**Kick-off: gas-powered forearm and hand, left side**

Our limb-fitting centre has patients with short below-elbow stumps who can't work a body-powered hook. We want a carbon-dioxide-powered artificial forearm with a turning wrist and a gripping hand. Our own workshop will build 20 a year and maintain them with hand tools, including changing the seals.

**What it joins**
- The upper-arm cuff has an M5 hinge screw on each side of the elbow and limits bending to 130°.
- The stump liner is up to 65 mm across and ends 65 mm beyond the elbow axis.
- The harness supplies gas at 0.8 MPa, up to 6 l/min measured as free gas. One keyed six-way plug, for an M12 x 1 panel socket and 1.6 mm tube, brings the supply, four button signals and a line to a hand-worked release valve.
- A harness strap 6 mm wide anchors on the back of the forearm and pulls along it with 50 N.

**What it must do**
- Turn the wrist through 180° at up to 180°/s, with a slower setting for each wearer.
- Hold the wrist at any angle against a 3.5 N m twist, with or without gas.
- Pinch objects up to 20 mm thick with at least 25 N, and keep hold when the button is released.
- Carry 0.75 kg in the hand and survive a 100 N push on the palm.
- Last a million grips, in daily contact with sweat.

**Limits**
- Length 375 mm at most, from the elbow end to the fingertips.
- Wrist 65 mm across at most, so that a cuff buttons over it.
- Mass 1.1 kg at most, without the harness.
- Parts and machining £3,500 an arm at most.

Processes and suppliers are open.

## Design

**What the loads ask for**

I measure stations in millimetres from the elbow end, with the elbow axis at 7. The payload hangs about 21 mm off the wrist axis, so it twists the wrist by only 7.4 N x 0.0206 m = 0.15 N m. The other hand's 3.5 N m is over twenty times that. Turning the wrist is therefore easy and holding it is hard, and I give the two jobs to different mechanisms.

The 100 N push acts at about station 292, which is 285 mm from the elbow. If the stump pushes back 50 mm from the axis, the hinges carry 100 x 285 / 50 - 100 = 470 N, or about 235 N a side.

**Turning the wrist inside a shirt cuff**

A rack and pinion is the obvious gas rotator. With a 16 mm pinion, half a turn needs 25 mm of stroke. Laid across the arm, it takes 25 mm of rack, 25 mm of travel and 10 mm of pistons, which is 60 mm before end caps. A 65 mm wrist has about 60 mm inside its walls, so the rack is out. Laid along the arm, it would need bevel gears.

A vane motor sits on the axis and drives directly. Two vanes would double the torque, but a vane's boot and a divider each take about 44° at the hub. Two pairs leave 92° of travel, while one pair leaves 272°. I use one vane, with a 36 mm bore, 16 mm hub and 22 mm length. The torque is 0.8 x 22 x (36² - 16²) / 8 = 2.3 N m. I allow 0.6 N m for seal drag, which leaves 1.7 N m.

The shaft is hard-anodised 7075 in two 6801 bearings. The front one locates it and the rear one floats. Under the palm push the front bearing carries 100 x 147 / 60.5 = 243 N. If the 8.9 mm neck behind the nut took the whole 7.9 N m of bending there, it would see about 119 MPa on top of the nut's 100 MPa, against some 500 MPa at yield.

For speed I meter the exhaust. Half a turn displaces 9 cm³, and a 0.3 mm jet passes about 9 cm³/s, so the top speed is 180°/s. Both sides of the vane rest at full pressure, so the hand moves on a gas cushion. A needle over the jet, reached through a window in the shell, slows it for each wearer.

**Holding it without gas**

Trapped gas can't do this. The vane gives 2.3 N m at supply pressure, and gas is springy and leaks. I clamp four phenolic discs on the shaft between steel plates keyed to the housing. Six springs give 245 N, so the brake holds 245 x 8 faces x 11.5 mm x 0.25 = 5.6 N m. After 1 mm of wear the springs still give 180 N, and the brake holds 180 x 8 faces x 11.5 mm x 0.25 = 4.1 N m by itself. Three discs would then hold only 3.1 N m and need the seals' drag, so the fourth disc and its plate are worth their 2 mm of length.

A ring piston, 34 mm outside and 22 mm inside, lifts the plate with 422 N against 277 N of springs. A shuttle valve feeds it from either wrist button ahead of every jet, so the brake clears before the vane moves.

**One gas path into a turning hand**

Moving all the fingers would need linkages in every knuckle. A pinch needs only one moving member, so four fingers are rigid and the thumb moves through 80°.

A double-acting cylinder would need two gas paths through the wrist. A single-acting one with a return spring needs only the 4 mm bore of the shaft, reached by a tube that floats on O-rings at the rear and a plug-in nipple at the front. No tube twists.

The cylinder lies in the ball of the thumb. Its 22 mm bore and 6 mm rod give 281 N. Less 22 N of drag and 68 N of spring, 191 N acts on an 8.8 mm lever with the thumb shut. That is 1.68 N m, or 37 N at a pad 45 mm out. Fully open, 221 N on 7.1 mm gives 35 N.

Every grip works the spring through 12.7 mm, between 39 and 68 N. The wire sees 512 to 900 MPa in shear. Shot-peened music wire has a fatigue margin of 1 / (194/644 + 706/1397) = 1.24, so peening is compulsory.

**Valves behind the motor**

The motor fills the shell, so the valves stand behind it on a manifold and still clear the stump. Sliding spools would drag O-rings across ports. I use rubber-faced poppets instead, closed by springs of about 9 N. Button gas on a rolling diaphragm of 8.5 mm effective diameter opens them with 45 N. Two shut poppets and the shut release valve hold the grip.

**Making twenty a year**

The £3,500 rules out mould tools for the large skins, since their cost would be spread over 20 arms a year. Forearm, hand and thumb are printed in PA12 and painted, which also allows the hollow palm and the window.

Turned and milled 6061 makes the housing, covers and rings. The vane housing and the thumb cylinder are hard-anodised for the seals that slide in them. Flat steel and bronze pieces are laser-cut, with critical holes reamed in a jig. Only the vane's boot and the divider's frame need rubber moulds, because no stock seal fits a rectangular chamber. Bearings, O-rings, diaphragms, fittings and screws are bought.

Two forked 3 mm stainless straps carry the elbow. At 235 N, the stem sees about 64 MPa just before the first rivet, against about 205 MPa at yield.

**Tubes, assembly and service**

The harness socket sits under the arm at station 106. Three lines pass through a guide on the wall, and the brake's line runs through a nylon sleeve in the motor's flange. The thumb's tube is 134 mm long and loops in the palm, so it can be connected with the hand ring 40 mm outside the wrist.

The rotator is built and leak-tested on the bench, then slides in from the elbow and takes four screws. The wrist ring, drive flange and shaft nut follow. The thumb drive enters the hand from the wrist, and the hand plugs onto the flange with a pin and three set screws. No sealant is used on the motor, so it can be opened and resealed.

**Check against the brief**

- Length: met, about 342 mm of the 375 mm allowed.
- Wrist: met, 59 mm over the knurled ring against 65 mm.
- Mass: met. I budgeted 800 g, but the pieces add up to about 930 g, under the limit of 1,100 g.
- Cuff and liner: met. The bushes take M5 screws, and the straps leave about 70 mm for the 65 mm liner. It ends at station 72, and the valves, tubes and strap anchor lie beyond it, from station 82 on.
- Elbow bend of 130°: the hinge is free and the palm side is scooped to station 96. Comfort is to be tested on a wearer.
- Harness plug and strap: met. The socket is a keyed six-way M12 x 1, and the strap's opening is 7 mm wide for 6 mm. The 50 N pull puts 50 / (2 x 3 x 2.8 mm) = 3 MPa on the nylon round the anchor's two rivets, which breaks at about 48 MPa.
- Gas flow: met for one steady movement at a time, at 9 cm³/s x 9 bar absolute = 4.9 l/min of the 6 l/min supplied. Wrist and thumb together will slow each other.
- Wrist travel and speed: 180° is met at nominal sizes, with nothing to spare, so the stop slot has to be drawn longer by its tolerances. 180°/s is to be tested, because it depends on the jet.
- 3.5 N m hold: to be tested. The new brake holds 5.6 N m at my assumed friction of 0.25. Worn by 1 mm it holds 4.1 N m without the seals' drag, and needs a friction of at least 0.21. Also to be tested are the stop pin's seat in the drive flange, the set screws that hold the motor and the 2 mm pin in the hand. That last pin puts 149 N / (2 x 2.7 mm) = 28 MPa on printed nylon if the screws beside it take nothing.
- 25 N pinch: met, 35 N at the weaker end of travel before pin friction. The pad moves 58 mm along its chord, so 20 mm objects fit. A glass or a can does not, which is the price of a short, stiff thumb.
- Holding the grip: leakage is to be tested. The release valve frees it by hand.
- 0.75 kg: met at the wrist, where it makes 0.15 N m against the worn brake's 4.1 N m. A 25 N pinch needs a friction of 7.4 / (2 x 25) = 0.15 at the pads to carry it, which is to be tested on wet paint.
- 100 N push: the shaft and straps meet it by calculation. To be tested are the three set screws that keep the hand on its flange, and the printed shells, above all at the straps' first rivets. Each of these takes up to about 235 x 81 / 43 = 440 N, or 440 / (4 x 2.4 mm) = 46 MPa on the nylon. That is almost its strength, so the shell must be thickened there first.
- A million grips: the spring meets it by calculation if it stays free of rust. The seals and the link's bores are to be tested. Fully open, the spring has only 17 N in hand over their drag, so a stiff seal will show first as a thumb that opens lazily.
- Sweat: to be tested. The strap anchor is made of the straps' stainless steel, because mild steel would depend on its paint. The manifold and valves are anodised, and so are the mounting ring, tube guide, wrist ring, bearing retainer, thumb core and cylinder lid, which sweat would attack as bare aluminium. The thumb spring gets a zinc-flake coat after peening, baked at no more than 200 °C because more heat would undo the peening. The brake springs are still bare steel, and the brake piston and the manifold's spacers bare aluminium, so they need coating and anodising too.
- Hand-tool service: to be tested. The motor is screwed and free of sealant, but the rotator has to be eased past the riveted strap anchor on its way out.
- £3,500: not costed. Quotes for parts and machining have to be added up before release. Printed skins, laser-cut flats and stock seals serve it.

design.py (build123d, millimetres) builds the pieces and their assembly, and ends with product, the parts list, where each made piece names the folder of its shop programs. Its other words: bodies: what moves as one, the first standing still; joins: how the copies of a body hold; joints: a tree, each at 0 in the pose drawn; after: joints that move first; holds_by: the pair that keeps a setting, or hand, or load; stops: copies that meet at the end of a range; loops: pins that close a linkage; followers: pushed along until they touch; springs: their two ends; cables: drawn only; order: each copy with the way it comes from, and how far; show: about six seconds of the product at work; stands: false if it is held, hung or bolted down; mounted: what a wall, door or bench holds; hosted: borne by the machine named in part_of; part_of: the larger machine; yearly: how many are made in a year; spec: the ratings, loads, sizes and flows of such a product; drives: what moves each axis; tools: tool points with their payload. Part 1 of 3:

FILE: design.py
"""Gas-powered prosthetic forearm with wrist rotator and hand, left side, lying palm up."""

import math

from build123d import *


# Stations run from the strap tips to the fingers. Round pieces are built along their own z.
# Angles round the arm count from the palm side toward the thumb. Sections list (diameter, z).
AXIS_Z = 43.5
ELBOW_X = 7
ELBOW_RANGE = 130
WRIST_RANGE = 180
THUMB_RANGE = 80
GAS_MPA = 0.8
EDGE = 0.3  # lead-in on turned edges
SLIP = 0.05  # clearance of pilots and pistons
PRESS, BUSH_PRESS = 0.02, 0.03  # interference of pins and seats up to 3 across, and of the thumb bush
PITCH = {2: 0.4, 2.5: 0.45, 3: 0.5}
GLAND, GLAND_W = 1.3, 2  # depth and width of the groove for an O-ring of 1.5 cord
FACE_GLAND = 0.8  # depth of the seat for an O-ring of 1 cord between two faces

SHELL_END = 211
SHELL_OUTSIDE = [(85.8, 8), (86.6, 25), (86, 45), (83.8, 62), (80.6, 84), (75.4, 110), (67.8, 145), (64.8, 161), (60, 188), (57.6, SHELL_END)]
SOCKET_R, SOCKET_TAPER, SOCKET_END = 41.95, 3, 95  # the inside, from the elbow axis on
ELBOW_RIM = [(96, 0), (95, 13), (90, 25), (82, 37), (70, 50), (56, 60), (41, 69), (26, 77), (15, 83), (11, 90), (15, 98), (23, 110), (31, 123), (37, 138), (41, 159), (42, 180)]
WINDOW = [(111, 0), (111, 18), (112, 35), (116, 50), (124, 60), (134, 59), (143, 53), (151, 47), (160, 55), (169, 64), (178, 65), (185, 54), (188, 35), (191, 16), (195, -2), (196, -18), (194, -37),
          (190, -54), (185, -71), (179, -83), (170, -82), (163, -64), (159, -51), (153, -46), (146, -52), (140, -66), (136, -79), (129, -88), (120, -86), (114, -71), (113, -50), (112, -25)]
STITCH_D, STITCH_COUNT, BACK_STITCH_COUNT = 1.5, 29, 21
NOTCH_W, NOTCH_DEPTH = 1, 0.6  # marks the palm side, from the top wrist screw to the shell's end
STITCH_ROW = [(58, -73), (78, -54), (93, -35), (101, -15), (102.5, 0), (101, 15), (93, 35), (78, 54), (58, 73)]
BACK_STITCH_ROW = [(42, 110), (48, 123), (53, 146), (56, 180), (53, 214), (48, 237), (42, 250)]

# Hinge straps, band and clip
STRAP_T, STRAP_R, STRAP_EYE, STRAP_BRANCH, STRAP_FORK = 3, 37.3, 14, 11, 28
STRAP_RIVETS = [(38, 0), (82.5, 12.8), (80, -22)]  # from the eye, in the flat
RIVET_D, RIVET_HEAD, RIVET_GRIP, RIVET_PLAY = 4, 8, 5.4, 0.2
BUSH_D, BUSH_BORE, BUSH_FLANGE, BUSH_L, BUSH_Y = 7, 5, 9.5, 5.2, 38.5  # it stands 0.7 proud of the shell
EYE_SCREW, EYE_ROOM = (6, -3.3), 6  # the small screw beside each eye, in the flat, and the radius that the shell leaves round the hinge
BAND_X, BAND_W, BAND_T, BAND_REAR, BAND_FRONT = 52, 14, 1, 44.5, 38.5  # half lengths of its two edges
LINING_T, LINING_W, LINING_END_W, LINING_HALF, LINING_CORNER = 0.8, 9, 28, 50, 6  # its ends lie along the straps
CLIP_X, CLIP_ANGLE, CLIP_W, CLIP_T, CLIP_BEND_R = 89, 173, 13, 1, 1
CLIP_SEAT, CLIP_SPLAY, CLIP_TOE, CLIP_HALF, CLIP_TOP = 36.6, 18, 6.5, 4, 30.5
CLIP_RIVET_D, CLIP_RIVET_HEAD, CLIP_GRIP = 3, 5.5, 3.8

# Mounting ring
RING_X, RING_L, RING_REAR_D, RING_FRONT_D, RING_BORE, RING_MOUTH, RING_FLARE = 132, 34, 64.6, 58.6, 49, 55, 11
RING_PLAY = 0.5  # the printed seat never stops the ring: its four screws place it
RING_CLOCK, SCOOP_W, SCOOP_L, SCOOP_R = -8, 48, 21, 16
RING_SCREW_X, RING_SCREW_ANGLES, RING_SCREW_R = 151.5, (62, -62, 118, -118), 33.1
SET_SCREW_X, SET_SCREW_ANGLES, KEY_HOLE_D = 156.5, (38, 140, -85), 1.8
DIMPLE_ANGLE, DIMPLE_D, DIMPLE_DEPTH, SET_SCREW_SINK = SET_SCREW_ANGLES[1], 3.2, 0.25, 0.52  # one set screw keys the housing

# Vane motor
BORE, HUB, VANE_L, JOURNAL, SHAFT_BORE = 36, 16, 22, 12, 4
MOUTH_D, MOUTH_L = 36.8, 1.5  # the chamber's lead-in, which the seals of vane and divider are moulded to fill
WAIST_X, WAIST_D, WAIST_L, WAIST_RAMP, WAIST_BACK, HEX_CORNERS = 185.5, 13.8, 1, 4.1, 2, 15.6  # the flats of the brake's hexagon run out in a waist
BEARING_D, BEARING_W = 21, 5  # 6801
BEARING_SEAT, BEARING_FIT, BEARING_SLIDE = BEARING_D - 0.01, JOURNAL + 0.005, JOURNAL - 0.01  # M6; k5 in the fixed front bearing, g6 in the floating rear one
HUB_RING_D, HUB_RING_L, HUB_RING_PRESS = 18, 3.5, 0.06
REAR_X, REAR_T = 142.5, 10
COVER_D, COVER_SCREW_R, COVER_SCREWS, COVER_SINK = RING_BORE - 0.1, 21.7, 9, 2.2
COVER_GROOVE, COVER_DOWEL_R, COVER_DOWEL_ANGLES, COVER_DOWEL_PROUD = (37.4, 40), 22, (60, 180), 2.5  # the dowels let it on one way only
HOUSING_X, HOUSING_D, FLANGE_T, FRONT_X = REAR_X + REAR_T, 43, 8.5, 186
RIB_D, RIB_END, RIBS, RIB_FILLET = 52, 180.5, ((60, 17), (-60, 17), (130, 10), (-130, 10)), 3.5  # angles and widths
RIB_HOLE_X, RIB_HOLE_ANGLE, RIB_HOLE_D = 174, -72, 1.5
BARREL_R = HOUSING_D / 2 + 0.2
SPIGOT_D, SPIGOT_PITCH, SPIGOT_RELIEF, SPIGOT_L, SKIRT_D, SKIRT_BORE = 38, 0.75, 1.2, 4.7, 36.8, 34.8
FRONT_L, DOME_L, NOSE_D = 22, 15, 38
RETAINER_D, RETAINER_BORE, RETAINER_T, RETAINER_ANGLES = 35, 19, 1.5, (30, 150, 270)
PORT_Y, PORT_Z, TOMMY_AT, TOMMY_ANGLE = 8, 13, 6, 15
LINE_R, LINE_ANGLE, LINER_D, LINER_L = 22.7, -20, 2.15, 19.5  # the brake's tube passes cover and flange here in a sleeve
SHAFT_END, NUT_X, NUT_D, NUT_PITCH, NUT_H, WASHER_T, DRIVE_HEX = 220.5, 213, 10, 0.75, 5, 2, 10.5
VANE_T, VANE_W, VANE_ROOT, VANE_TIP, VANE_ANGLE = 3, 19, 4.5, 16.5, -90
BOOT_T, LIP_W, SQUEEZE = 6, 1.5, 0.3
BOOT_HUB = HUB - 2 * SQUEEZE  # the boot's foot presses on the hub as its lip does on the walls
DIVIDER_HALF, DIVIDER_GAP, DOWEL_D, DOWEL_L, DOWEL_Y, DOWEL_Z, DOWEL_DEPTH = 22, 0.2, 2.5, 16, 3.4, 14.3, 3.5
FRAME_T, FRAME_GROOVE, FRAME_GLAND = 1.7, 2.5, 1.6  # the divider's seal and its groove

# Wrist brake: springs clamp four discs between five plates, and gas on a ring piston frees them
BRAKE_X, BRAKE_BORE, POST_D, POST_X, BRAKE_GLAND_AT = 180, 34, 22, 188.2, 3.7
DISCS, DISC_D, DISC_T, DISC_HEX = 4, 29, 1, 14
PLATE_D, PLATE_BORE, PLATE_T, PRESSURE_D, PRESSURE_T = 29.6, 17, 1, 34.5, 1.5
LUG_ANGLES, LUG_R, LUG_SLOT = (60, 180, 300), 18.2, 5
BRAKE_LIFT, BRAKE_WEAR = 0.5, 1  # the pressure plate's lift, and the room behind the piston that lets the discs wear
FACING_STOCK = {"Brake plate": 1.2, "Pressure plate": 2, "Brake disc": 1.5}  # sheet that is finished on both faces, so the pack holds its height within 0.2
BRAKE_SPRING, BRAKE_SPRINGS, SPRING_R = (0.9, 5.6, 6, 12.8, 9), 6, 14.4  # wire, outside, coils, free, fitted
PRESSURE_X = POST_X + DISCS * (PLATE_T + DISC_T)
BANJO_X, BANJO_SEAT, BANJO_D, BANJO_H, BANJO_HEX, BANJO_REACH, BANJO_HEADING = 182.3, 21, 7.4, 3.6, 6.5, 8.5, 28
BANJO_FLAT, OUTLET_ROOM = BANJO_D + 0.6, 1.5  # a banjo's flat runs on under its outlet, so that it seats on its washer

# Valves: each has a poppet at both ends of its chamber, and each poppet is opened by pilot gas on a rolling sleeve
VALVE_Y, VALVE_Z, VALVE_D, VALVE_FLAT, VALVE_L = 12, -6, 20, 9.5, 8.6
SEAT_BORE, SEAT_L, STEM_BORE, STEM_BORE_END, PORT_AT, PASSAGE_D, PASSAGE_OFF = 2, 2.6, 4, 6.4, 2.4, 1, 0.7
VALVE_STROKE, OVERTRAVEL, POPPET_LASH = 0.9, 0.35, 0.3  # overtravel and lash take up pads of 0.6 to 1
STEM_HEAD, STEM_TOP, STEM_GROOVE = 7, 9.5, 2.3
PAD_D, PAD_BORE, PAD_T, PAD_SQUEEZE = 3.2, 1.4, 0.8, 0.15
POPPET_D, POPPET_HEX, POPPET_TIP, VALVE_SPRING = 5.9, 5.5, 1.2, (0.6, 4.8, 4, 8.4, 6)
SLEEVE_BORE, SLEEVE_T, SLEEVE_FOLD, SLEEVE_RIM, RIM_T, RIM_SEAT = 10, 0.4, 7.85, 11.8, 0.8, 0.6
CAP_T, CAP_FLANGE, CAP_BOSS_W, VALVE_SCREW_R = 4.4, 2.2, 7, 7.5
MANIFOLD_X, MANIFOLD_T, MANIFOLD_TOP, MANIFOLD_BOTTOM, MANIFOLD_FOOT = 120.3, 9, 6.8, -18.2, (8, -21)
CHAMBER_D, GALLERY_D, GALLERY_AT, SUPPLY_R, SUPPLY_Z, SHUTTLE_Y = 6, 2, 3.2, 6.8, 3.2, -6.5
SPACER_Y, SPACER_Z, SPACER_D, SPACER_L, SPACER_SCREW_SINK = 3.5, -17, 6, 15, 3
JET_D, JET_L, JET_BORE = 2, 2, 0.3
THROTTLE_D, THROTTLE_H, PILOT_TEE_H = 5, 6, 4.5

# Gas lines
TUBE_D, BARB_HEX, BARB_COLLAR, BARB_TAIL, BARB_THREAD = 1.6, 4, 1.5, 3.5, 2.5
TEE_Z, TEE_W, TEE_H = 15.5, 7, 5.5
GUIDE_X, GUIDE_L, GUIDE_R, GUIDE_T, GUIDE_ANGLE, GUIDE_STEP, GUIDE_SCREW_R = 110, 7, 34.3, 6, 56, 9, 37.2
PLUG_BORE, PLUG_DEPTH, PLUG_LAND, SWIVEL_BORE, SWIVEL_PLAY = 5, 4.5, 4.75, 1.2, 0.2  # the plug joints at both ends of the shaft
NIPPLE_D, NIPPLE_L, WEB_AT, WEB_T, WEB_HOLE, WEB_HOLE_R = 6, 3.5, 6.5, 2.5, 10, 11.5
INLET_X, INLET_ANGLE, INLET_PAD_R, INLET_WALL, INLET_BOSS = 106, -150, 34, 3.5, 23  # the harness plugs in under the arm
INLET_D, INLET_FLAT, INLET_L, INLET_FLANGE, INLET_FLANGE_T, INLET_PORT_R = 12, 5.3, 9.5, 16, 1.5, 3.2  # M12 x 1 panel connector

# Wrist coupling
WRIST_X, WRIST_D, WRIST_LIP = 198, 52.8, 1.3
WRIST_SCREW_X, WRIST_SCREW_ANGLES, WRIST_SCREW_R = 205, (0, 90, 180, -90), 28.95
TAB_X, TAB_ANGLE, TAB_L, TAB_T, TAB_FOOT, TAB_H = 205.3, 38, 7, 2.5, 25, 3.5
STOP_R, STOP_D, STOP_ANGLE, STOP_DEPTH, STOP_PROUD = 23, 3, -90, 4.2, 3.4
DRIVE_X, DRIVE_D, DRIVE_T, PILOT_D, PILOT_L = FRONT_X + FRONT_L, 54, 2.5, 36, 5.6
KNURL_X, KNURL_D, KNURL_L, CUFF_D, CUFF_L, KNURL_SCREW_ANGLES = 216, 59, 6, 47, 13, (-9, 111, -129)
KNURL_TEETH, KNURL_DEPTH = 180, 0.2
HAND_X = KNURL_X + KNURL_L
HAND_SCREW_X, HAND_SCREW_ANGLES, HAND_SCREW_R, HAND_PIN_X, HAND_PIN_ANGLE = 9, (-67, 113), 26.3, 5, 18

# From its wrist face. Palm rows: x, y0, y1, z0, z1, fullness, hollow. Other rows: x, y, z, width, thickness
PALM = [(-8, -26.5, 26.5, -26.5, 26.5, 2, 0), (-1, -26.5, 26.5, -26.5, 26.5, 2, 0), (6, -26.5, 26.5, -26.5, 26.5, 2, 0), (13, -27, 26, -26.5, 26, 2, 0),
        (28, -31, 30, -25, 27, 2.3, 0), (45, -43, 31, -24, 23, 2.7, 5), (65, -47, 28, -25, 5, 3.1, 9), (74, -48, 23, -23, -2, 3.5, 7)]
THUMB_BALL = [(43, 25, 17, 47, 38), (56, 36, 16, 33, 30), (64, 43, 14, 25, 24), (70, 46, 15, 18, 22)]
WEBS = [(80, 9, -12), (86, -7, -11), (87, -25, -7)]
FINGERS = [[(88, 20, -11, 17, 18), (101, 22, -9, 16, 17), (107, 27, 1, 16, 17), (109, 30, 17, 15, 15), (106, 34, 30, 15, 16), (105, 38, 41, 15, 15)],
           [(92, -1, -13, 16, 18), (107, 2, -10, 16, 17), (112, 6, 1, 16, 17), (113, 10, 24, 15, 16), (105, 14, 34, 15, 17), (101, 16, 42, 15, 14)],
           [(94, -18, -8, 16, 17), (107, -17, -7, 15, 16), (112, -14, 5, 15, 17), (113, -11, 27, 15, 16), (106, -5, 36, 15, 17), (99, -1, 43, 15, 14)],
           [(92, -36, -5, 16, 17), (104, -37, -2, 15, 16), (111, -33, 8, 16, 16), (113, -29, 21, 15, 15), (110, -26, 30, 14, 14), (108, -23, 38, 14, 13)]]
PALM_WALL = 3
THUMB = [(-9, -4, 0, 18, 14), (0, -5.5, 0, 24, 14.6), (9, -3, 0, 21, 14.6), (18, 0, 0, 17, 15), (30, -1, -1, 19, 15), (42, 2, -3, 14, 14), (50, 2, -2, 12, 12)]

# Thumb drive, from the pivot: x runs along the cylinder, z along the pivot
PIVOT, THUMB_HEADING, THUMB_RISE, THUMB_ROLL, THUMB_LIE = (65, 45, 15), 32, 9, 15, -29.9
PIVOT_D, PIVOT_HEAD, PIVOT_TOP, PIVOT_L, PIVOT_UNDER = 4, 7, 11.2, 21.1, -11.3
CRANK, CRANK_R, LINK_L, LINK_W, LINK_T, LINK_SLOT, PIN_D = 10, 3.3, 22, 5, 2, 2.5, 2.5
CORE_T, CORE_HUB, BLADE_L, CORE_BUSH_D, KNUCKLE_R = 3, 10, 19, 6, 7
HEEL_R, HEEL_EDGE, HEEL_GAP = 16, 1.5, 0.4  # the heel is round about the pivot, and just clears the lip of its slot at every angle
THUMB_BACK, BLADE_SCREW_X, BLADE_SCREW_Z = ((19.9, -2.4), (4.1, 5.7)), 17, -4.6  # the line of the thumb's back, and the screw under it
CYLINDER_Y, NOSE_X, CYLINDER_D, CYLINDER_BORE, CYLINDER_L, NOSE_L, GLAND_L = -8.8, -23, 26, 22, 37, 8, 14
ROD_D, PISTON_T, PISTON_POCKET, FEED_AT, FEED_SEAT = 6, 5, 3.5, 11.8, 12.3
LID_D, LID_PITCH, LID_THREAD, LID_T, LID_RIM, LID_POCKET, SPANNER_R = 24, 0.75, 4, 9, 1.5, 17.5, 5
THUMB_SPRING = (1.5, 17, 6, 45.5, 16)
CHEEK_GAP, CHEEK_T, CHEEK_W, CHEEK_NOSE, CHEEK_SCREW_Y = 12, 1.5, 18, 4, 6
SLOT_W, HEEL_W = CHEEK_GAP + 2 * CHEEK_T + 0.4, CHEEK_GAP - 0.6
CRANK_ANGLE = -118  # with the thumb shut
CRANK_PIN, OPEN_PIN = (Vector(CRANK, 0).rotate(Axis.Z, CRANK_ANGLE + turn) for turn in (0, THUMB_RANGE))
ROD_PIN, OPEN_ROD_PIN = (Vector(pin.X - math.sqrt(LINK_L**2 - (pin.Y - CYLINDER_Y) ** 2), CYLINDER_Y) for pin in (CRANK_PIN, OPEN_PIN))
LINK_ANGLE, LINK_LOWEST, LINK_OPEN = (math.degrees(math.asin((y - CYLINDER_Y) / LINK_L)) for y in (CRANK_PIN.Y, -CRANK, OPEN_PIN.Y))
THUMB_STROKE = OPEN_ROD_PIN.X - ROD_PIN.X
PISTON_X = NOSE_X - GLAND_L - THUMB_STROKE - PISTON_T
ROD_EYE = round(ROD_PIN.X - PISTON_X, 2)

UP, DOWN = (Align.CENTER, Align.CENTER, Align.MIN), (Align.CENTER, Align.CENTER, Align.MAX)
PLUS_Z, MINUS_Z = Vector(0, 0, 1), Vector(0, 0, -1)


# ---------------------------------------------------------------- places and features

def around(r, angle, z=0):
    return Vector(r * math.sin(math.radians(angle)), r * math.cos(math.radians(angle)), z)


def radial(r, angle, z):
    """A place on a round piece: its z points outward, its x along the piece."""
    return Plane(around(r, angle, z), x_dir=PLUS_Z, z_dir=around(1, angle)).location


def station(x):
    return Pos(x, 0, AXIS_Z) * Plane.YZ.location


def heading(place, way=(0, 0, 1)):
    return (place * Pos(way)).position - place.position


def eased(section, edge=EDGE):
    """The section, drawn anticlockwise, with a chamfer on each square outside corner that isn't marked "sharp"."""
    corners, out = [Vector(p[0] / 2, p[1]) for p in section], []
    for k, here in enumerate(corners):
        back, on = corners[k - 1] - here, corners[(k + 1) % len(corners)] - here
        square = here.X > 0 and len(section[k]) == 2 and on.normalized().cross(back.normalized()).Z > 0.99
        size = min(edge, 0.4 * back.length, 0.4 * on.length)
        out += [here + back.normalized() * size, here + on.normalized() * size] if square else [here]
    return [(round(2 * p.X, 3), round(p.Y, 3)) for p in out]


def half_section(section):
    with BuildSketch(Plane.XZ, mode=Mode.PRIVATE) as half:
        Polygon(*[(d / 2, z) for d, z in section], align=None)
    return half.sketch


def hole(at, along, d, depth, **more):
    """A drilled hole. More: flat (bottom), ream, sink (countersink diameter), tap (thread) with tap_depth."""
    return dict(at=Vector(at), along=Vector(along), d=d, depth=depth, **more)


def tapped(at, along, size, length, depth=None, **more):
    return hole(at, along, round(size - PITCH[size], 2), depth or length + 2 * PITCH[size], tap=size, tap_depth=length, **more)


def drills(holes):
    """The metal that these holes take away."""
    tools = []
    for h in holes:
        point = 0 if h.get("flat") else 0.3 * h["d"]
        mouth = h.get("tap", h["d"])
        side = [(h["sink"], 0), (mouth, (h["sink"] - mouth) / 2)] if "sink" in h else [(mouth, 0)]
        side += [(mouth, h["tap_depth"]), (h["d"], h["tap_depth"])] if "tap" in h else []
        outline = Face(Wire.make_polygon([(d / 2, 0, z) for d, z in [(0, 0), *side, (h["d"], h["depth"]), (0, h["depth"] + point)]]))
        seam = PLUS_Z if abs(h["along"].Z) < 1e-6 else None
        tools.append(Plane(h["at"], x_dir=seam, z_dir=h["along"]).location * Solid.revolve(outline, 360, Axis.Z))
    return tools


def barb_seat(at, along):
    return tapped(at, along, 3, BARB_THREAD + 0.75, BARB_THREAD + 1.5, flat=True)


def gas_port(at, along, passage, depth):
    """An M3 port for a barb, and the passage under it."""
    return [barb_seat(at, along), hole(at, along, passage, depth)]


def shell_screw(head, length):
    """A countersunk seat with its clearance hole, under a place on the outside of a shell."""
    size = (head - 0.3) / 2
    return half_section([(0, -length), (size + 0.3, -length), (size + 0.3, -(head - size - 0.3) / 2), (head, 0), (head, 2), (0, 2)])


def rolled(flat, radius, thickness):
    """A flat blank curled about x, toward +z, with its outer face on the given radius."""
    middle = radius - thickness / 2

    def shadow(wire, depth):
        along = [k / 12 for k in range(13)]
        return Wire([Edge.make_spline([Vector(p.X, depth * math.tan(p.Y / middle), radius - depth) for p in e.positions(along)], parameters=along) for e in wire.edges()])

    wedge = Solid.make_loft([shadow(flat.face().outer_wire(), depth) for depth in (radius / 4, radius + 1)], ruled=True)
    axis = Plane((-50, 0, radius), z_dir=(1, 0, 0), x_dir=(0, 0, 1))
    return (Solid.make_cylinder(radius, 200, axis) - Solid.make_cylinder(radius - thickness, 200, axis)) & wedge


def on_roll(x, across, radius, thickness):
    """The place on a rolled piece's outer face for a point of its flat; z points inward."""
    return Pos(x, 0, radius) * Rot(math.degrees(across / (radius - thickness / 2)), 0, 0) * Pos(0, 0, -radius)


def socket_radius(x):
    return SOCKET_R - (x - ELBOW_X) * math.tan(math.radians(SOCKET_TAPER))


def in_socket(angle, x=ELBOW_X):
    """A place on the socket's inner wall: x runs along the wall to the wrist, z points inward."""
    return radial(socket_radius(x), angle, x) * Rot(180, 0, 0) * Rot(0, -SOCKET_TAPER, 0)


# ---------------------------------------------------------------- sculpted forms

def ring(centre, across, up, count=8):
    grow = 3 / (2 + math.cos(2 * math.pi / count))  # the skin lies a little inside its cage
    return [tuple(centre + (across * math.cos(t) + up * math.sin(t)) * grow) for t in (2 * math.pi * k / count for k in range(count))]


def palm_ring(x, y0, y1, z0, z1, fullness, hollow):
    """Twenty points round the palm; the fuller the row, the more evenly they are shared among the four fingers."""
    points, flat, grow = [], (fullness - 2) / 1.5, 3 / (2 + math.cos(math.pi / 10))
    for k in range(1, 21):
        across = math.cos(math.pi * k / 10) * (1 - flat) + flat * max(-1, min(1, 1.2 * (abs(k - 10) / 5 - 1)))
        up = math.copysign((1 - min(abs(across), 1) ** fullness) ** (1 / fullness), 10 - k)
        points.append((x, (y0 + y1 + grow * across * (y1 - y0)) / 2, (z0 + z1 + grow * up * (z1 - z0)) / 2 + hollow * (across - 0.25) ** 2))
    return points


def closed(loop, tip):
    return [(loop[k - 2], loop[k - 1], loop[k], tip) for k in range(0, len(loop), 2)]


def limb(root, rows, side, tip=3):
    """The cage of a finger that grows from a loop of points through its rows."""
    path, cage = [sum(map(Vector, root), Vector()) / len(root), *(Vector(r[:3]) for r in rows)], []
    for k, row in enumerate(rows, 1):
        way = (path[min(k + 1, len(rows))] - path[k - 1]).normalized()
        up = way.cross(side).normalized()
        loop = ring(path[k], up.cross(way) * (row[3] / 2), up * (row[4] / 2), len(root))
        loop = min((loop[s:] + loop[:s] for s in range(len(loop))), key=lambda turned: sum(math.dist(a, b) ** 2 for a, b in zip(turned, root)))
        cage += [(root[i - 1], root[i], loop[i], loop[i - 1]) for i in range(len(root))]
        root = loop
    return cage + closed(root, tuple(path[-1] + way * tip))


def skin(cage):
    """The smooth solid inside a closed cage of four-sided panels, one bicubic face to a panel."""
    meet = {}
    for panel in cage:
        for corner in panel:
            meet.setdefault(corner, []).append(panel)

    def pole(corner, *beside):
        count, pulls = len(meet[corner]), []
        for panel in (p for p in meet[corner] if all(other in p for other in beside)):
            k = panel.index(corner)
            pulls.append((Vector(corner) * count + (Vector(panel[k - 1]) + Vector(panel[k - 3])) * 2 + Vector(panel[k - 2])) / (count + 5))
        return sum(pulls, Vector()) / len(pulls)

    return Solid(Shell([Face.make_bezier_surface([[pole(a), pole(a, d), pole(d, a), pole(d)], [pole(a, b), pole(a, b, d), pole(d, a, c), pole(d, c)],
                                                  [pole(b, a), pole(b, a, c), pole(c, b, d), pole(c, d)], [pole(b), pole(b, c), pole(c, b), pole(c)]]) for a, b, c, d in cage]))


def hand_form():
    rows = [palm_ring(*row) for row in PALM]
    first, last, low, high = 3, 6, -2, 3  # the panels that the ball of the thumb grows from
    cage = closed(rows[0][::-1], (PALM[0][0] - 2, 0, 0))
    for i, (rear, front) in enumerate(zip(rows, rows[1:])):
        cage += [(rear[k], rear[k + 1], front[k + 1], front[k]) for k in range(-10, 10) if not (first <= i < last and low <= k < high)]
    root = [rows[first][k] for k in range(low, high)] + [rows[i][high] for i in range(first, last)] + [rows[last][k] for k in range(high, low, -1)] + [rows[i][low] for i in range(last, first, -1)]
    cage += limb(root, THUMB_BALL, Vector(0, 1, 0).rotate(Axis.Z, THUMB_HEADING))
    knuckles = rows[-1]
    between = [knuckles[19], *WEBS, knuckles[9]]
    for k, finger in enumerate(FINGERS):
        cage += limb([between[k], *knuckles[2 * k:2 * k + 3], between[k + 1], *knuckles[16 - 2 * k:19 - 2 * k]], finger, Vector(0, 1, 0))
    return skin(cage)


def palm_room():
    """The hollow of the palm; its wall thickens toward the web of the thumb."""
    rows = [palm_ring(x, y0 + PALM_WALL, y1 - PALM_WALL - max(0, x - 20) / 8, z0 + PALM_WALL, z1 - PALM_WALL, *more) for x, y0, y1, z0, z1, *more in PALM[1:]]
    sides = [(rear[k], rear[k + 1], front[k + 1], front[k]) for rear, front in zip(rows, rows[1:]) for k in range(-10, 10)]
    return skin(closed(rows[0][::-1], (-3, 0, 0)) + sides + closed(rows[-1], tuple(sum(map(Vector, rows[-1]), Vector()) / len(rows[-1]))))


def thumb_form():
    x, y, z, width, thickness = THUMB[0]
    root = ring(Vector(x, y, z), Vector(0, width / 2, 0), Vector(0, 0, thickness / 2))
    return skin(closed(root[::-1], (x - 2, y, z)) + limb(root, THUMB[1:], Vector(0, 1, 0)))


# ---------------------------------------------------------------- forearm

STRAP_PLACES = {side: in_socket(90 * side) * Pos(0, 0, SLIP) for side in (1, -1)}
RIVET_PLACES = [STRAP_PLACES[side] * on_roll(x, side * across, STRAP_R, STRAP_T) * Pos(0, 0, STRAP_T - RIVET_GRIP) * Rot(180, 0, 0) for side in (1, -1) for x, across in STRAP_RIVETS]
CLIP_FEET = [radial(CLIP_SEAT, CLIP_ANGLE + way * CLIP_SPLAY, CLIP_X) for way in (1, -1)]
RING_SCREWS = [radial(RING_SCREW_R, a, RING_SCREW_X) for a in RING_SCREW_ANGLES]
WRIST_SCREWS = [radial(WRIST_SCREW_R, a, WRIST_SCREW_X) for a in WRIST_SCREW_ANGLES]
EYE_SCREWS = [STRAP_PLACES[side] * on_roll(EYE_SCREW[0], side * EYE_SCREW[1], STRAP_R, STRAP_T) * Rot(180, 0, 0) for side in (1, -1)]
GUIDE_SCREW = radial(GUIDE_SCREW_R, GUIDE_ANGLE, GUIDE_X + GUIDE_L / 2)
INLET_PAD = radial(INLET_PAD_R, INLET_ANGLE, INLET_X)


def trimmed(shell, outline):
    """The shell after a cut square to its wall, along a closed outline of stations and angles."""
    inner, outer = (Edge.make_spline([around(r, a, x) for x, a in outline], periodic=True, parameters=list(range(len(outline) + 1))) for r in (20, 50))
    return max(shell.solid().split(Face.make_surface_from_curves(inner, outer), Keep.ALL), key=lambda piece: piece.volume)


def stitches(row, count):
    """Stations and angles of evenly spaced holes along a row."""
    per_degree = math.radians(SOCKET_R)
    line = Edge.make_spline([Vector(x, a * per_degree) for x, a in row])
    return [(p.X, p.Y / per_degree) for p in line.positions([k / (count - 1) for k in range(count)])]


def make_forearm_shell():
    inside = [(2 * socket_radius(SOCKET_END), SOCKET_END), (2 * GUIDE_R, GUIDE_X - 1), (2 * GUIDE_R, GUIDE_X + GUIDE_L + 1),
              (RING_REAR_D + RING_PLAY, RING_X), (RING_FRONT_D + RING_PLAY, RING_X + RING_L), (54.8, 188), (WRIST_D + 0.2, WRIST_X), (WRIST_D + 0.2, SHELL_END)]
    with BuildPart() as shell:
        for d, x in SHELL_OUTSIDE:
            with BuildSketch(Plane.XY.offset(x)):
                Circle(d / 2)
        loft()
        for x in (ELBOW_X, BAND_X, SOCKET_END):
            with BuildSketch(Plane.XY.offset(x)):
                Circle(socket_radius(x))
        loft(mode=Mode.SUBTRACT)
        revolve(half_section([(0, SOCKET_END), *inside, (0, SHELL_END)]), Axis.Z, mode=Mode.SUBTRACT)
        add(trimmed(shell.part, ELBOW_RIM + [(x, -a) for x, a in ELBOW_RIM[-2:0:-1]]), mode=Mode.REPLACE)
        rim = shell.faces().filter_by(GeomType.BSPLINE).sort_by(SortBy.AREA)[0]
        fillet(rim.edges().filter_by(lambda edge: edge.length > 5), 0.5)
        add(trimmed(shell.part, WINDOW), mode=Mode.REPLACE)
        with Locations(*[radial(SOCKET_R, a, ELBOW_X) for a in (90, -90)]):  # room for the cuff's hinge screws and their washers
            Cylinder(EYE_ROOM, 10, mode=Mode.SUBTRACT)
        with Locations(*EYE_SCREWS):
            Cylinder(2.4, 10, mode=Mode.SUBTRACT)
        with Locations(INLET_PAD):  # a boss with two flat faces for the harness socket
            Cylinder(INLET_BOSS / 2, INLET_WALL, align=UP)
            Cylinder(INLET_FLANGE / 2 + 0.4, 3, align=DOWN, mode=Mode.SUBTRACT)
            with Locations((0, 0, INLET_WALL)):
                Cylinder(INLET_BOSS / 2 - 1, 3, align=UP, mode=Mode.SUBTRACT)
        with BuildSketch(Plane(INLET_PAD)):
            Circle(INLET_D / 2 + 0.2)
            split(bisect_by=Plane.YZ.offset(INLET_FLAT + 0.2), keep=Keep.BOTTOM)
        extrude(amount=INLET_WALL, mode=Mode.SUBTRACT)
        with Locations(*CLIP_FEET):  # flat pads under the clip
            Cylinder(CLIP_W / 2 - 1, 2, align=UP)
            with Locations((0, 0, CLIP_GRIP - CLIP_T)):
                Cylinder(CLIP_RIVET_HEAD / 2 + 0.2, 3, align=UP, mode=Mode.SUBTRACT)
            Cylinder((CLIP_RIVET_D + RIVET_PLAY) / 2, 10, mode=Mode.SUBTRACT)
        with Locations(*RIVET_PLACES):
            Cylinder(RIVET_HEAD / 2 + 0.1, 3, align=UP, mode=Mode.SUBTRACT)
            Cylinder((RIVET_D + RIVET_PLAY) / 2, 10, mode=Mode.SUBTRACT)
        with Locations(*[radial(SOCKET_R, a, x) for x, a in stitches(STITCH_ROW, STITCH_COUNT) + stitches(BACK_STITCH_ROW, BACK_STITCH_COUNT)]):
            Cylinder(STITCH_D / 2, 16, rotation=(0, 0, 45), mode=Mode.SUBTRACT)
        with Locations(radial(RING_SCREW_R, SET_SCREW_ANGLES[-1], SET_SCREW_X)):  # lets a key reach the set screw
            Cylinder(KEY_HOLE_D / 2, 10, rotation=(0, 0, 45), mode=Mode.SUBTRACT)
        for places, head in ((RING_SCREWS + WRIST_SCREWS, 6.3), ([GUIDE_SCREW], 4.3)):
            with Locations(*places):
                add(Solid.revolve(shell_screw(head, 5).face(), 360, Axis.Z), mode=Mode.SUBTRACT)
        with Locations(radial(SHELL_OUTSIDE[-1][0] / 2 - NOTCH_DEPTH, 0, SHELL_END)):
            Box(2 * (SHELL_END - WRIST_SCREW_X), NOTCH_W, 2, align=UP, mode=Mode.SUBTRACT)
        with BuildSketch(Plane(radial(TAB_FOOT, TAB_ANGLE, TAB_X))):  # the L-shaped slot of the tab
            RectangleRounded(TAB_L + 0.8, TAB_T + 0.3, 0.4)
            with Locations((-2, -3.4)):
                SlotOverall(7.4, 3, rotation=90)
        extrude(amount=6, mode=Mode.SUBTRACT)
    return shell.part


def strap_flat(side):
    with BuildSketch(mode=Mode.PRIVATE) as flat:
        SlotCenterPoint((STRAP_FORK / 2, 0), (0, 0), STRAP_EYE)
        for x, across in STRAP_RIVETS[1:]:
            SlotCenterPoint(((STRAP_FORK + x) / 2, side * across / 2), (x, side * across), STRAP_BRANCH)
        with Locations((STRAP_FORK, 0)):
            Rectangle(16, STRAP_EYE, align=(Align.MIN, Align.CENTER))
        fillet(flat.vertices().filter_by(lambda v: STRAP_FORK < v.X < 45 and abs(abs(v.Y) - STRAP_EYE / 2) < 0.01), 40)
        fillet(flat.vertices().filter_by(lambda v: STRAP_FORK + 5 < v.X < 60 and abs(v.Y) < 4), 1.2)
    return flat.sketch


def strap_holes(side):
    across_arm = Vector(0, 0, 1).rotate(Axis.Y, SOCKET_TAPER)
    places = [on_roll(x, side * across, STRAP_R, STRAP_T) for x, across in STRAP_RIVETS]
    eye = on_roll(EYE_SCREW[0], side * EYE_SCREW[1], STRAP_R, STRAP_T)
    return [hole(-across_arm * 0.5, across_arm, BUSH_D, 6, ream=True), tapped(eye.position, heading(eye), 2, STRAP_T + 1), *[hole(p.position, heading(p), RIVET_D + RIVET_PLAY, 5) for p in places]]


def make_hinge_strap(side):
    with BuildPart() as strap:
        add(rolled(strap_flat(side), STRAP_R, STRAP_T))
        add(drills(strap_holes(side)), mode=Mode.SUBTRACT)
    return strap.part


def make_outer_strap():
    return make_hinge_strap(1)


def make_inner_strap():
    return make_hinge_strap(-1)


ELBOW_BUSH = eased([(BUSH_BORE, -0.8), (BUSH_FLANGE, -0.8), (BUSH_FLANGE, 0), (BUSH_D - SLIP, 0), (BUSH_D - SLIP, BUSH_L), (BUSH_BORE, BUSH_L)], 0.2)


def make_elbow_bush():
    """The cuff's M5 hinge screw clamps it, clear of the shell; the strap turns on it."""
    with BuildPart() as bush:
        revolve(half_section(ELBOW_BUSH), Axis.Z)
    return bush.part


BAND_R = round(socket_radius(BAND_X + BAND_W / 2), 1)


def band_flat():
    with BuildSketch(mode=Mode.PRIVATE) as flat:
        with BuildLine():
            rear = ThreePointArc((1.2, -BAND_REAR), (0, 0), (1.2, BAND_REAR))
            front = ThreePointArc((BAND_W + 1, -BAND_FRONT), (BAND_W, 0), (BAND_W + 1, BAND_FRONT))
            Line(rear @ 0, front @ 0)
            Line(rear @ 1, front @ 1)
        make_face()
    return flat.sketch


def make_socket_band():
    with BuildPart() as band:
        add(rolled(band_flat(), BAND_R, BAND_T))
    return band.part


LINING_R = round(socket_radius(BAND_X), 1)


def lining_flat():
    with BuildSketch(mode=Mode.PRIVATE) as flat:
        with BuildLine():
            front = ThreePointArc((1.1, -BAND_REAR), (-0.1, 0), (1.1, BAND_REAR))
            rim = ThreePointArc((-LINING_END_W, -LINING_HALF), (-LINING_W, 0), (-LINING_END_W, LINING_HALF))
            Polyline(rim @ 0, (-LINING_CORNER, -LINING_HALF), front @ 0)
            Polyline(rim @ 1, (-LINING_CORNER, LINING_HALF), front @ 1)
        make_face()
    return flat.sketch


def lining_stitches():
    """Where the shell's back row of stitch holes crosses the lining's flat."""
    row = [(x - BAND_X, math.radians(a - 180)) for x, a in stitches(BACK_STITCH_ROW, BACK_STITCH_COUNT) if x < BAND_X - 2]
    return [(x + BAND_R * math.sin(math.radians(SOCKET_TAPER)) * (1 - math.cos(turn)), turn * (LINING_R - LINING_T / 2)) for x, turn in row]


def make_rim_lining():
    """Soft leather behind the elbow; it butts against the band."""
    with BuildPart() as lining:
        add(rolled(lining_flat(), LINING_R, LINING_T))
        with Locations(*[on_roll(x, across, LINING_R, LINING_T) for x, across in lining_stitches()]):
            Cylinder(STITCH_D / 2, 3, mode=Mode.SUBTRACT)
    return lining.part


def clip_line():
    """The middle of the clip's strip from toe to toe, about the arm's axis."""
    middle, splay = CLIP_SEAT - CLIP_T / 2, math.radians(CLIP_SPLAY)
    toe = around(middle, CLIP_SPLAY) + around(CLIP_TOE, CLIP_SPLAY + 90)
    half = [(toe.X, toe.Y), (CLIP_HALF, (middle - CLIP_HALF * math.sin(splay)) / math.cos(splay)), (CLIP_HALF, CLIP_TOP)]
    return half + [(-x, y) for x, y in half[::-1]]


def make_saddle_clip():
    with BuildPart() as clip:
        with BuildLine() as middle:
            FilletPolyline(clip_line(), radius=CLIP_BEND_R + CLIP_T / 2)
        with BuildSketch(Plane(middle.wire() @ 0, x_dir=PLUS_Z, z_dir=middle.wire() % 0)):
            Rectangle(CLIP_W, CLIP_T)
        sweep(path=middle.wire())
        fillet([e for e in clip.edges() if abs(e.length - CLIP_T) < 0.01 and abs(e.center().X) > clip_line()[0][0] - 0.1], CLIP_TOE - 1)
        with Locations(radial(CLIP_SEAT, CLIP_SPLAY, 0), radial(CLIP_SEAT, -CLIP_SPLAY, 0)):
            Cylinder((CLIP_RIVET_D + RIVET_PLAY) / 2, 3 * CLIP_T, mode=Mode.SUBTRACT)
    return clip.part


MOUNTING_RING = eased([(RING_MOUTH, 0), (RING_REAR_D, 0), (RING_FRONT_D, RING_L), (RING_BORE, RING_L), (RING_BORE, RING_FLARE)], 0.4)
MOUNTING_RING_HOLES = [tapped(around(RING_SCREW_R - 2, a - RING_CLOCK, x - RING_X), -around(1, a - RING_CLOCK), 3, 7.5)
                       for x, angles in ((RING_SCREW_X, RING_SCREW_ANGLES), (SET_SCREW_X, SET_SCREW_ANGLES)) for a in angles]


def scoop(more=0):
    """Cut through the ring from above, it leaves a skirt on each side."""
    with BuildSketch(Plane.XZ, mode=Mode.PRIVATE) as outline:
        RectangleRounded(SCOOP_W + 2 * more, 2 * (SCOOP_L + more), SCOOP_R + more)
    return outline.sketch


def make_mounting_ring():
    with BuildPart() as mount:
        revolve(half_section(MOUNTING_RING), Axis.Z)
        extrude(scoop(), RING_REAR_D, both=True, mode=Mode.SUBTRACT)
        add(drills(MOUNTING_RING_HOLES), mode=Mode.SUBTRACT)
    return mount.part


# ---------------------------------------------------------------- wrist rotator

def hub_gland(face, way):
    """The seat of a hub ring in an end wall of the chamber, with a closed groove for the O-ring behind it."""
    near, far, floor = (face + way * depth for depth in ((HUB_RING_L - GLAND_W) / 2, (HUB_RING_L + GLAND_W) / 2, HUB_RING_L))
    return [(HUB_RING_D, face, "sharp"), (HUB_RING_D, near, "sharp"), (HUB_RING_D + 2 * GLAND, near), (HUB_RING_D + 2 * GLAND, far), (HUB_RING_D, far, "sharp"), (HUB_RING_D, floor), (HUB + 0.2, floor, "sharp")]


HUB_RING = eased([(HUB + SLIP, 0, "sharp"), (HUB_RING_D + HUB_RING_PRESS, 0, "sharp"), (HUB_RING_D + HUB_RING_PRESS, HUB_RING_L), (HUB + SLIP, HUB_RING_L, "sharp")])


def make_hub_ring():
    """It lies flush with its end wall, so that the seals of vane and divider press on it. Its press fit and the O-ring behind it close it on the hub."""
    with BuildPart() as bush:
        revolve(half_section(HUB_RING), Axis.Z)
    return bush.part


COVER_ANGLES = [360 * k / COVER_SCREWS for k in range(COVER_SCREWS)]
SPACERS = [Vector(way * SPACER_Y, SPACER_Z) for way in (1, -1)]
REAR_COVER = eased([(BEARING_SEAT, 0), (COVER_D, 0), (COVER_D, REAR_T), *hub_gland(REAR_T, -1), (HUB + 0.2, BEARING_W + 0.4), (18, BEARING_W + 0.4), (18, BEARING_W, "sharp"), (BEARING_SEAT, BEARING_W)])
REAR_COVER_HOLES = [
    *[h for a in COVER_ANGLES for h in (hole(around(COVER_SCREW_R, a), PLUS_Z, 4.2, COVER_SINK, flat=True), hole(around(COVER_SCREW_R, a), PLUS_Z, 2.4, REAR_T + 0.5))],
    *[h for y in (PORT_Y, -PORT_Y) for h in gas_port((y, PORT_Z, 0), PLUS_Z, 1.2, REAR_T + 0.5)],
    tapped((0, TEE_Z, 0), PLUS_Z, 3, BARB_THREAD + 1), *[tapped(p, PLUS_Z, 3, 6.6) for p in SPACERS],
    *[hole(around(COVER_DOWEL_R, a, REAR_T), MINUS_Z, DOWEL_D + PRESS, COVER_DOWEL_PROUD + 1, ream=True) for a in COVER_DOWEL_ANGLES],
    hole(around(LINE_R, LINE_ANGLE), PLUS_Z, LINER_D + SLIP, REAR_T + 0.5),
    hole(around(COVER_D / 2, TOMMY_ANGLE, TOMMY_AT), -around(1, TOMMY_ANGLE), 2, 2.5)]


def make_rear_cover():
    """Its flat face closes the chamber metal to metal, inside an O-ring."""
    with BuildPart() as cover:
        revolve(half_section(REAR_COVER), Axis.Z)
        with BuildSketch(Plane.XY.offset(REAR_T)):
            Circle(COVER_GROOVE[1] / 2)
            Circle(COVER_GROOVE[0] / 2, mode=Mode.SUBTRACT)
        extrude(amount=-FACE_GLAND, mode=Mode.SUBTRACT)
        add(drills(REAR_COVER_HOLES), mode=Mode.SUBTRACT)
    return cover.part


BRAKE_ROOM = PRESSURE_X + PRESSURE_T + BRAKE_LIFT - FRONT_X
RIB_FROM, RIB_TO, BRAKE_FLOOR, SEAM, POST_TOP = (x - HOUSING_X for x in (RING_X + RING_L, RIB_END, BRAKE_X, FRONT_X, POST_X))
HOUSING_L = round(SEAM + BRAKE_ROOM - 0.3, 1)
VANE_HOUSING = eased([(MOUTH_D, 0), (COVER_D, 0), (COVER_D, RIB_FROM), (RIB_D, RIB_FROM), (RIB_D, RIB_TO), (HOUSING_D, RIB_TO), (HOUSING_D, SEAM),
                      (SKIRT_D - SLIP, SEAM), (SKIRT_D - SLIP, SEAM + SPIGOT_RELIEF), (SPIGOT_D, SEAM + SPIGOT_RELIEF, "sharp"), (SPIGOT_D, SEAM + SPIGOT_L), (SKIRT_D - SLIP, SEAM + SPIGOT_L),
                      (SKIRT_D - SLIP, HOUSING_L), (SKIRT_BORE, HOUSING_L), (SKIRT_BORE, POST_TOP), (HUB + 0.2, POST_TOP), *hub_gland(VANE_L, 1)[::-1], (BORE, VANE_L), (BORE, MOUTH_L)])
BRAKE_LEAD, BRAKE_LEAD_ANGLE = 0.3, 30  # eases the piston's O-rings in
BRAKE_CYLINDER = [(POST_D, BRAKE_FLOOR), (BRAKE_BORE, BRAKE_FLOOR), *[(d + 2 * way * out, POST_TOP + (out - BRAKE_LEAD) / math.tan(math.radians(BRAKE_LEAD_ANGLE)))
                                                                      for d, way, out in ((BRAKE_BORE, 1, 0), (BRAKE_BORE, 1, BRAKE_LEAD), (POST_D, -1, BRAKE_LEAD), (POST_D, -1, 0))]]
VANE_HOUSING_HOLES = [
    *[tapped(around(COVER_SCREW_R, a), PLUS_Z, 2, 5) for a in COVER_ANGLES],
    *[hole(around(COVER_DOWEL_R, a), PLUS_Z, DOWEL_D - PRESS, 6 - COVER_DOWEL_PROUD + 0.6, ream=True) for a in COVER_DOWEL_ANGLES],
    hole(around(LINE_R, LINE_ANGLE), PLUS_Z, LINER_D + SLIP, FLANGE_T + 0.5),
    *[hole((y, DOWEL_Z, VANE_L), PLUS_Z, DOWEL_D - PRESS, DOWEL_DEPTH + 0.6, ream=True) for y in (DOWEL_Y, -DOWEL_Y)],
    tapped((0, BANJO_SEAT, BANJO_X - HOUSING_X), (0, -1, 0), 3, 5.2)]
DIMPLES = [hole(around(COVER_D / 2, DIMPLE_ANGLE, SET_SCREW_X - HOUSING_X), -around(1, DIMPLE_ANGLE), DIMPLE_D, DIMPLE_DEPTH),
           hole(around(RIB_D / 2, RIB_HOLE_ANGLE, RIB_HOLE_X - HOUSING_X), -around(1, RIB_HOLE_ANGLE), RIB_HOLE_D, 1)]


def spokes(width, reach):
    """A bar from the axis outward at each lug of the brake plates."""
    with BuildSketch(mode=Mode.PRIVATE) as bars:
        for a in LUG_ANGLES:
            Rectangle(width, reach, align=(Align.CENTER, Align.MIN), rotation=-a)
    return bars.sketch


def ribbed_barrel():
    """The housing's outline between its flange and the ends of its four ribs."""
    with BuildSketch(mode=Mode.PRIVATE) as barrel:
        Circle(BARREL_R)
        for a, width in RIBS:
            Rectangle(width, RIB_D / 2 + 2, align=(Align.CENTER, Align.MIN), rotation=-a)
        fillet(barrel.vertices().filter_by(lambda v: abs(math.hypot(v.X, v.Y) - BARREL_R) < 0.01 and abs(v.Y) > 1), RIB_FILLET)
    return barrel.sketch


def make_vane_housing():
    """Motor chamber behind, brake cylinder in front. The chamber's mouth is a 15 degree cone that eases the seals in."""
    with BuildPart() as housing:
        revolve(half_section(VANE_HOUSING), Axis.Z)
        revolve(half_section(BRAKE_CYLINDER), Axis.Z, mode=Mode.SUBTRACT)
        extrude(Pos(0, 0, POST_TOP) * spokes(LUG_SLOT, SPIGOT_D), HOUSING_L - POST_TOP, dir=PLUS_Z, mode=Mode.SUBTRACT)
        with BuildSketch(Plane.XY.offset(FLANGE_T)):
            Circle(RIB_D / 2 + 1)
            add(ribbed_barrel(), mode=Mode.SUBTRACT)
        extrude(amount=RIB_TO - FLANGE_T, mode=Mode.SUBTRACT)
        with Locations(radial(BANJO_SEAT, 0, BANJO_X - HOUSING_X - OUTLET_ROOM / 2)):  # flat for the banjo
            Box(BANJO_FLAT + OUTLET_ROOM, 12, 2, align=UP, mode=Mode.SUBTRACT)
        add(drills(VANE_HOUSING_HOLES + DIMPLES), mode=Mode.SUBTRACT)
    return housing.part

DOME = [(HOUSING_D, 1.5), (41.9, 7), (NOSE_D + 0.6, DOME_L)]
FRONT_THREAD, SPIGOT_CORE = SPIGOT_L + 1.1, SPIGOT_D - SPIGOT_PITCH
FRONT_COVER = eased([(SPIGOT_D, 0, "sharp"), (HOUSING_D, 0), DOME[0], DOME[2], (NOSE_D - 0.1, DOME_L), (NOSE_D - 0.1, FRONT_L), (BEARING_SEAT, FRONT_L), (BEARING_SEAT, FRONT_L - BEARING_W),
                     (18, FRONT_L - BEARING_W), (18, BRAKE_ROOM), (SKIRT_D, BRAKE_ROOM), (SKIRT_D, FRONT_THREAD + 1.8), (SPIGOT_CORE, FRONT_THREAD + 1.3), (SPIGOT_CORE, FRONT_THREAD, "sharp"), (SPIGOT_D, FRONT_THREAD)])
SPRING_ANGLES = [360 * k / BRAKE_SPRINGS for k in range(BRAKE_SPRINGS)]
FRONT_COVER_HOLES = [
    *[hole(around(SPRING_R, a, BRAKE_ROOM), PLUS_Z, BRAKE_SPRING[1] + 0.2, BRAKE_SPRING[4] - BRAKE_LIFT, flat=True) for a in SPRING_ANGLES],
    *[tapped(around(SPRING_R, a, FRONT_L), MINUS_Z, 2, 7.2) for a in RETAINER_ANGLES],
    hole(around(NOSE_D / 2, 180, DOME_L + 2), around(1, 0), 2.5, 3)]  # for a hook spanner; it vents the brake too


def make_front_cover():
    """It screws onto the housing, piloted on its skirt, and so loads the brake springs."""
    with BuildPart() as cover:
        revolve(half_section(FRONT_COVER), Axis.Z)
        with BuildSketch(Plane.XZ):  # the crown of the dome
            with BuildLine():
                crown = ThreePointArc([(d / 2, z) for d, z in DOME])
                Line(crown @ 0, crown @ 1)
            make_face()
        revolve(axis=Axis.Z)
        add(drills(FRONT_COVER_HOLES), mode=Mode.SUBTRACT)
    return cover.part


RETAINER_HOLES = [hole(around(SPRING_R, a, RETAINER_T), MINUS_Z, 2.2, RETAINER_T + 1, sink=4.3) for a in RETAINER_ANGLES]


def make_bearing_retainer():
    """It holds the front bearing's outer ring, which alone places the shaft."""
    with BuildPart() as retainer:
        with BuildSketch():
            Circle(RETAINER_D / 2)
            Circle(RETAINER_BORE / 2, mode=Mode.SUBTRACT)
        extrude(amount=RETAINER_T)
        add(drills(RETAINER_HOLES), mode=Mode.SUBTRACT)
    return retainer.part


def gas_socket(face, way):
    """The mouth of the shaft's bore, for a spigot with an O-ring."""
    return [(PLUG_BORE, face), (PLUG_BORE, face + way * PLUG_DEPTH), (SHAFT_BORE, face + way * PLUG_DEPTH, "sharp")]


SHAFT_L, HUB_FROM, WAIST_AT, HEX_TO, SHOULDER_AT, DRIVE_FROM, DRIVE_TO, VANE_AT = (round(x - REAR_X, 2) for x in (
    SHAFT_END, REAR_X + BEARING_W + 0.8, WAIST_X, PRESSURE_X + 1, DRIVE_X - BEARING_W, DRIVE_X - 0.2, NUT_X - 0.7, HOUSING_X + VANE_L / 2))
NECK_D = 8.9  # 50 mm2 round the bore: 100 MPa with the nut at its 10 N m
WRIST_SHAFT = eased([(BEARING_SLIDE, 0), (BEARING_SLIDE, HUB_FROM), (HUB - 2 * EDGE, HUB_FROM), (HUB, HUB_FROM + 0.7), (HUB, WAIST_AT - WAIST_RAMP), (WAIST_D, WAIST_AT), (WAIST_D, WAIST_AT + WAIST_L),
                     (HEX_CORNERS, WAIST_AT + WAIST_L + WAIST_BACK), (HEX_CORNERS, HEX_TO), (14.8, HEX_TO + 1.5), (14.8, SHOULDER_AT, "sharp"), (BEARING_FIT, SHOULDER_AT), (BEARING_FIT, DRIVE_FROM - 0.3),
                     (11.8, DRIVE_FROM + 0.1), (11.8, DRIVE_TO), (NECK_D, DRIVE_TO), (NECK_D, DRIVE_TO + 1.2), (NUT_D, DRIVE_TO + 1.2, "sharp"), (NUT_D, SHAFT_L), *gas_socket(SHAFT_L, -1), *gas_socket(0, 1)[::-1]])
SHAFT_HEXES = [(DISC_HEX - SLIP, WAIST_AT + WAIST_L / 2, SHOULDER_AT), (DRIVE_HEX - SLIP, DRIVE_FROM, DRIVE_TO)]


def make_wrist_shaft():
    """Its bore carries the thumb's gas. The hexagon passes clear through the hub ring, and the seals climb onto the hub by a ramp at each end."""
    with BuildPart() as shaft:
        revolve(half_section(WRIST_SHAFT), Axis.Z)
        for flats, start, end in SHAFT_HEXES:  # for the brake discs and the drive flange
            with BuildSketch(Plane.XY.offset(start)):
                Circle(HUB)
                RegularPolygon(flats / 2, 6, major_radius=False, mode=Mode.SUBTRACT)
            extrude(amount=end - start, mode=Mode.SUBTRACT)
        with BuildSketch(Plane(radial(VANE_ROOT, VANE_ANGLE, VANE_AT))):
            SlotOverall(VANE_W, VANE_T)
        extrude(amount=HUB, mode=Mode.SUBTRACT)
    return shaft.part


def vane_outline():
    with BuildSketch(mode=Mode.PRIVATE) as outline:
        SlotOverall(VANE_W - 0.04, VANE_T - 0.04)
    return outline.sketch


def make_vane():
    with BuildPart() as vane:
        extrude(vane_outline(), VANE_TIP - VANE_ROOT)
    return vane.part


def mouth_flare():
    """What a seal needs, beyond its plain outline, to press on the chamber's mouth; z runs from the rear cover."""
    tip = MOUTH_D + (MOUTH_D - BORE) * SQUEEZE / MOUTH_L + 2 * SQUEEZE
    return [(BORE, -SQUEEZE), (tip, -SQUEEZE), (BORE + 2 * SQUEEZE, MOUTH_L), (BORE, MOUTH_L)]


def make_vane_seal():
    """A boot over the vane, with a narrow lip that presses on the bore and both end walls. The shaft's axis is its x, and the lip's flared end goes to the rear."""
    with BuildPart() as boot:
        for thickness, proud in ((BOOT_T, -SQUEEZE), (LIP_W, SQUEEZE)):
            with BuildSketch(Plane.YZ):
                Circle(BORE / 2 + proud)
                Circle(BOOT_HUB / 2, mode=Mode.SUBTRACT)
                Rectangle(thickness, BORE, align=(Align.CENTER, Align.MIN), mode=Mode.INTERSECT)
            extrude(amount=VANE_L / 2 + proud, both=True)
        with BuildPart():
            revolve(Plane.YZ.offset(-VANE_L / 2) * half_section(mouth_flare()), Axis.X)
            Box(2 * VANE_L, LIP_W, BORE, align=UP, mode=Mode.INTERSECT)
        extrude(vane_outline(), VANE_TIP, mode=Mode.SUBTRACT)
    return boot.part


DIVIDER_L = VANE_L - SLIP
DIVIDER_HOLES = [hole((y, DOWEL_Z, DIVIDER_L), MINUS_Z, DOWEL_D + PRESS, DOWEL_L - DOWEL_DEPTH + 1, ream=True) for y in (DOWEL_Y, -DOWEL_Y)]


def chamber_section(inset):
    """The chamber between hub, bore and end walls, cut through the divider."""
    with BuildSketch(Plane.YZ, mode=Mode.PRIVATE) as outline:
        with Locations(((BORE + HUB) / 4, DIVIDER_L / 2)):
            Rectangle((BORE - HUB) / 2 - 2 * inset, VANE_L - 2 * inset)
    return outline.sketch


def divider_outline():
    with BuildSketch(mode=Mode.PRIVATE) as outline:
        Circle((BORE - SLIP) / 2)
        Circle(HUB / 2 + DIVIDER_GAP, mode=Mode.SUBTRACT)
        Polygon((0, 0), *[tuple(around(BORE, a))[:2] for a in (DIVIDER_HALF, -DIVIDER_HALF)], align=None, mode=Mode.INTERSECT)
        fillet(outline.vertices(), 0.4)
    return outline.sketch


def make_divider():
    with BuildPart() as divider:
        extrude(divider_outline(), DIVIDER_L)
        extrude(chamber_section(-1) - chamber_section(FRAME_GLAND), FRAME_GROOVE / 2, both=True, mode=Mode.SUBTRACT)
        add(drills(DIVIDER_HOLES), mode=Mode.SUBTRACT)
    return divider.part


def make_divider_seal():
    """A frame round the divider that presses on hub, bore, mouth and both end walls."""
    with BuildPart() as frame:
        extrude(chamber_section(-SQUEEZE) - chamber_section(FRAME_GLAND), FRAME_T / 2, both=True)
        extrude(Pos(0, 0, -SLIP / 2) * Rot(0, 0, 90) * half_section(mouth_flare()), FRAME_T / 2, both=True)
    return frame.part


# ---------------------------------------------------------------- wrist brake

CROWN_AT, FINGER_TIP = POST_X - BRAKE_X - BRAKE_WEAR - BRAKE_LIFT - 0.2, PRESSURE_X - BRAKE_WEAR - BRAKE_X
BRAKE_PISTON = eased([(POST_D + 0.1, 0), (POST_D + 3, 0, "sharp"), (POST_D + 3, 0.4), (BRAKE_BORE - 1, 0.4), (BRAKE_BORE - 1, BRAKE_GLAND_AT - 0.8), (BRAKE_BORE - 0.1, BRAKE_GLAND_AT - 0.8),
                      (BRAKE_BORE - 0.1, BRAKE_GLAND_AT, "sharp"), (BRAKE_BORE - 2 * GLAND, BRAKE_GLAND_AT), (BRAKE_BORE - 2 * GLAND, BRAKE_GLAND_AT + GLAND_W), (BRAKE_BORE - 0.1, BRAKE_GLAND_AT + GLAND_W, "sharp"),
                      (BRAKE_BORE - 0.1, FINGER_TIP), (PLATE_D + 0.4, FINGER_TIP), (PLATE_D + 0.4, CROWN_AT), (POST_D + 0.1, CROWN_AT, "sharp"), (POST_D + 0.1, BRAKE_GLAND_AT + GLAND_W, "sharp"),
                      (POST_D + 2 * GLAND, BRAKE_GLAND_AT + GLAND_W), (POST_D + 2 * GLAND, BRAKE_GLAND_AT), (POST_D + 0.1, BRAKE_GLAND_AT, "sharp")])


def make_brake_piston():
    """Its three fingers reach past the discs and lift the pressure plate."""
    with BuildPart() as piston:
        revolve(half_section(BRAKE_PISTON), Axis.Z)
        extrude(Pos(0, 0, CROWN_AT) * spokes(LUG_SLOT + 1, BRAKE_BORE), FINGER_TIP - CROWN_AT, dir=PLUS_Z, mode=Mode.SUBTRACT)
    return piston.part
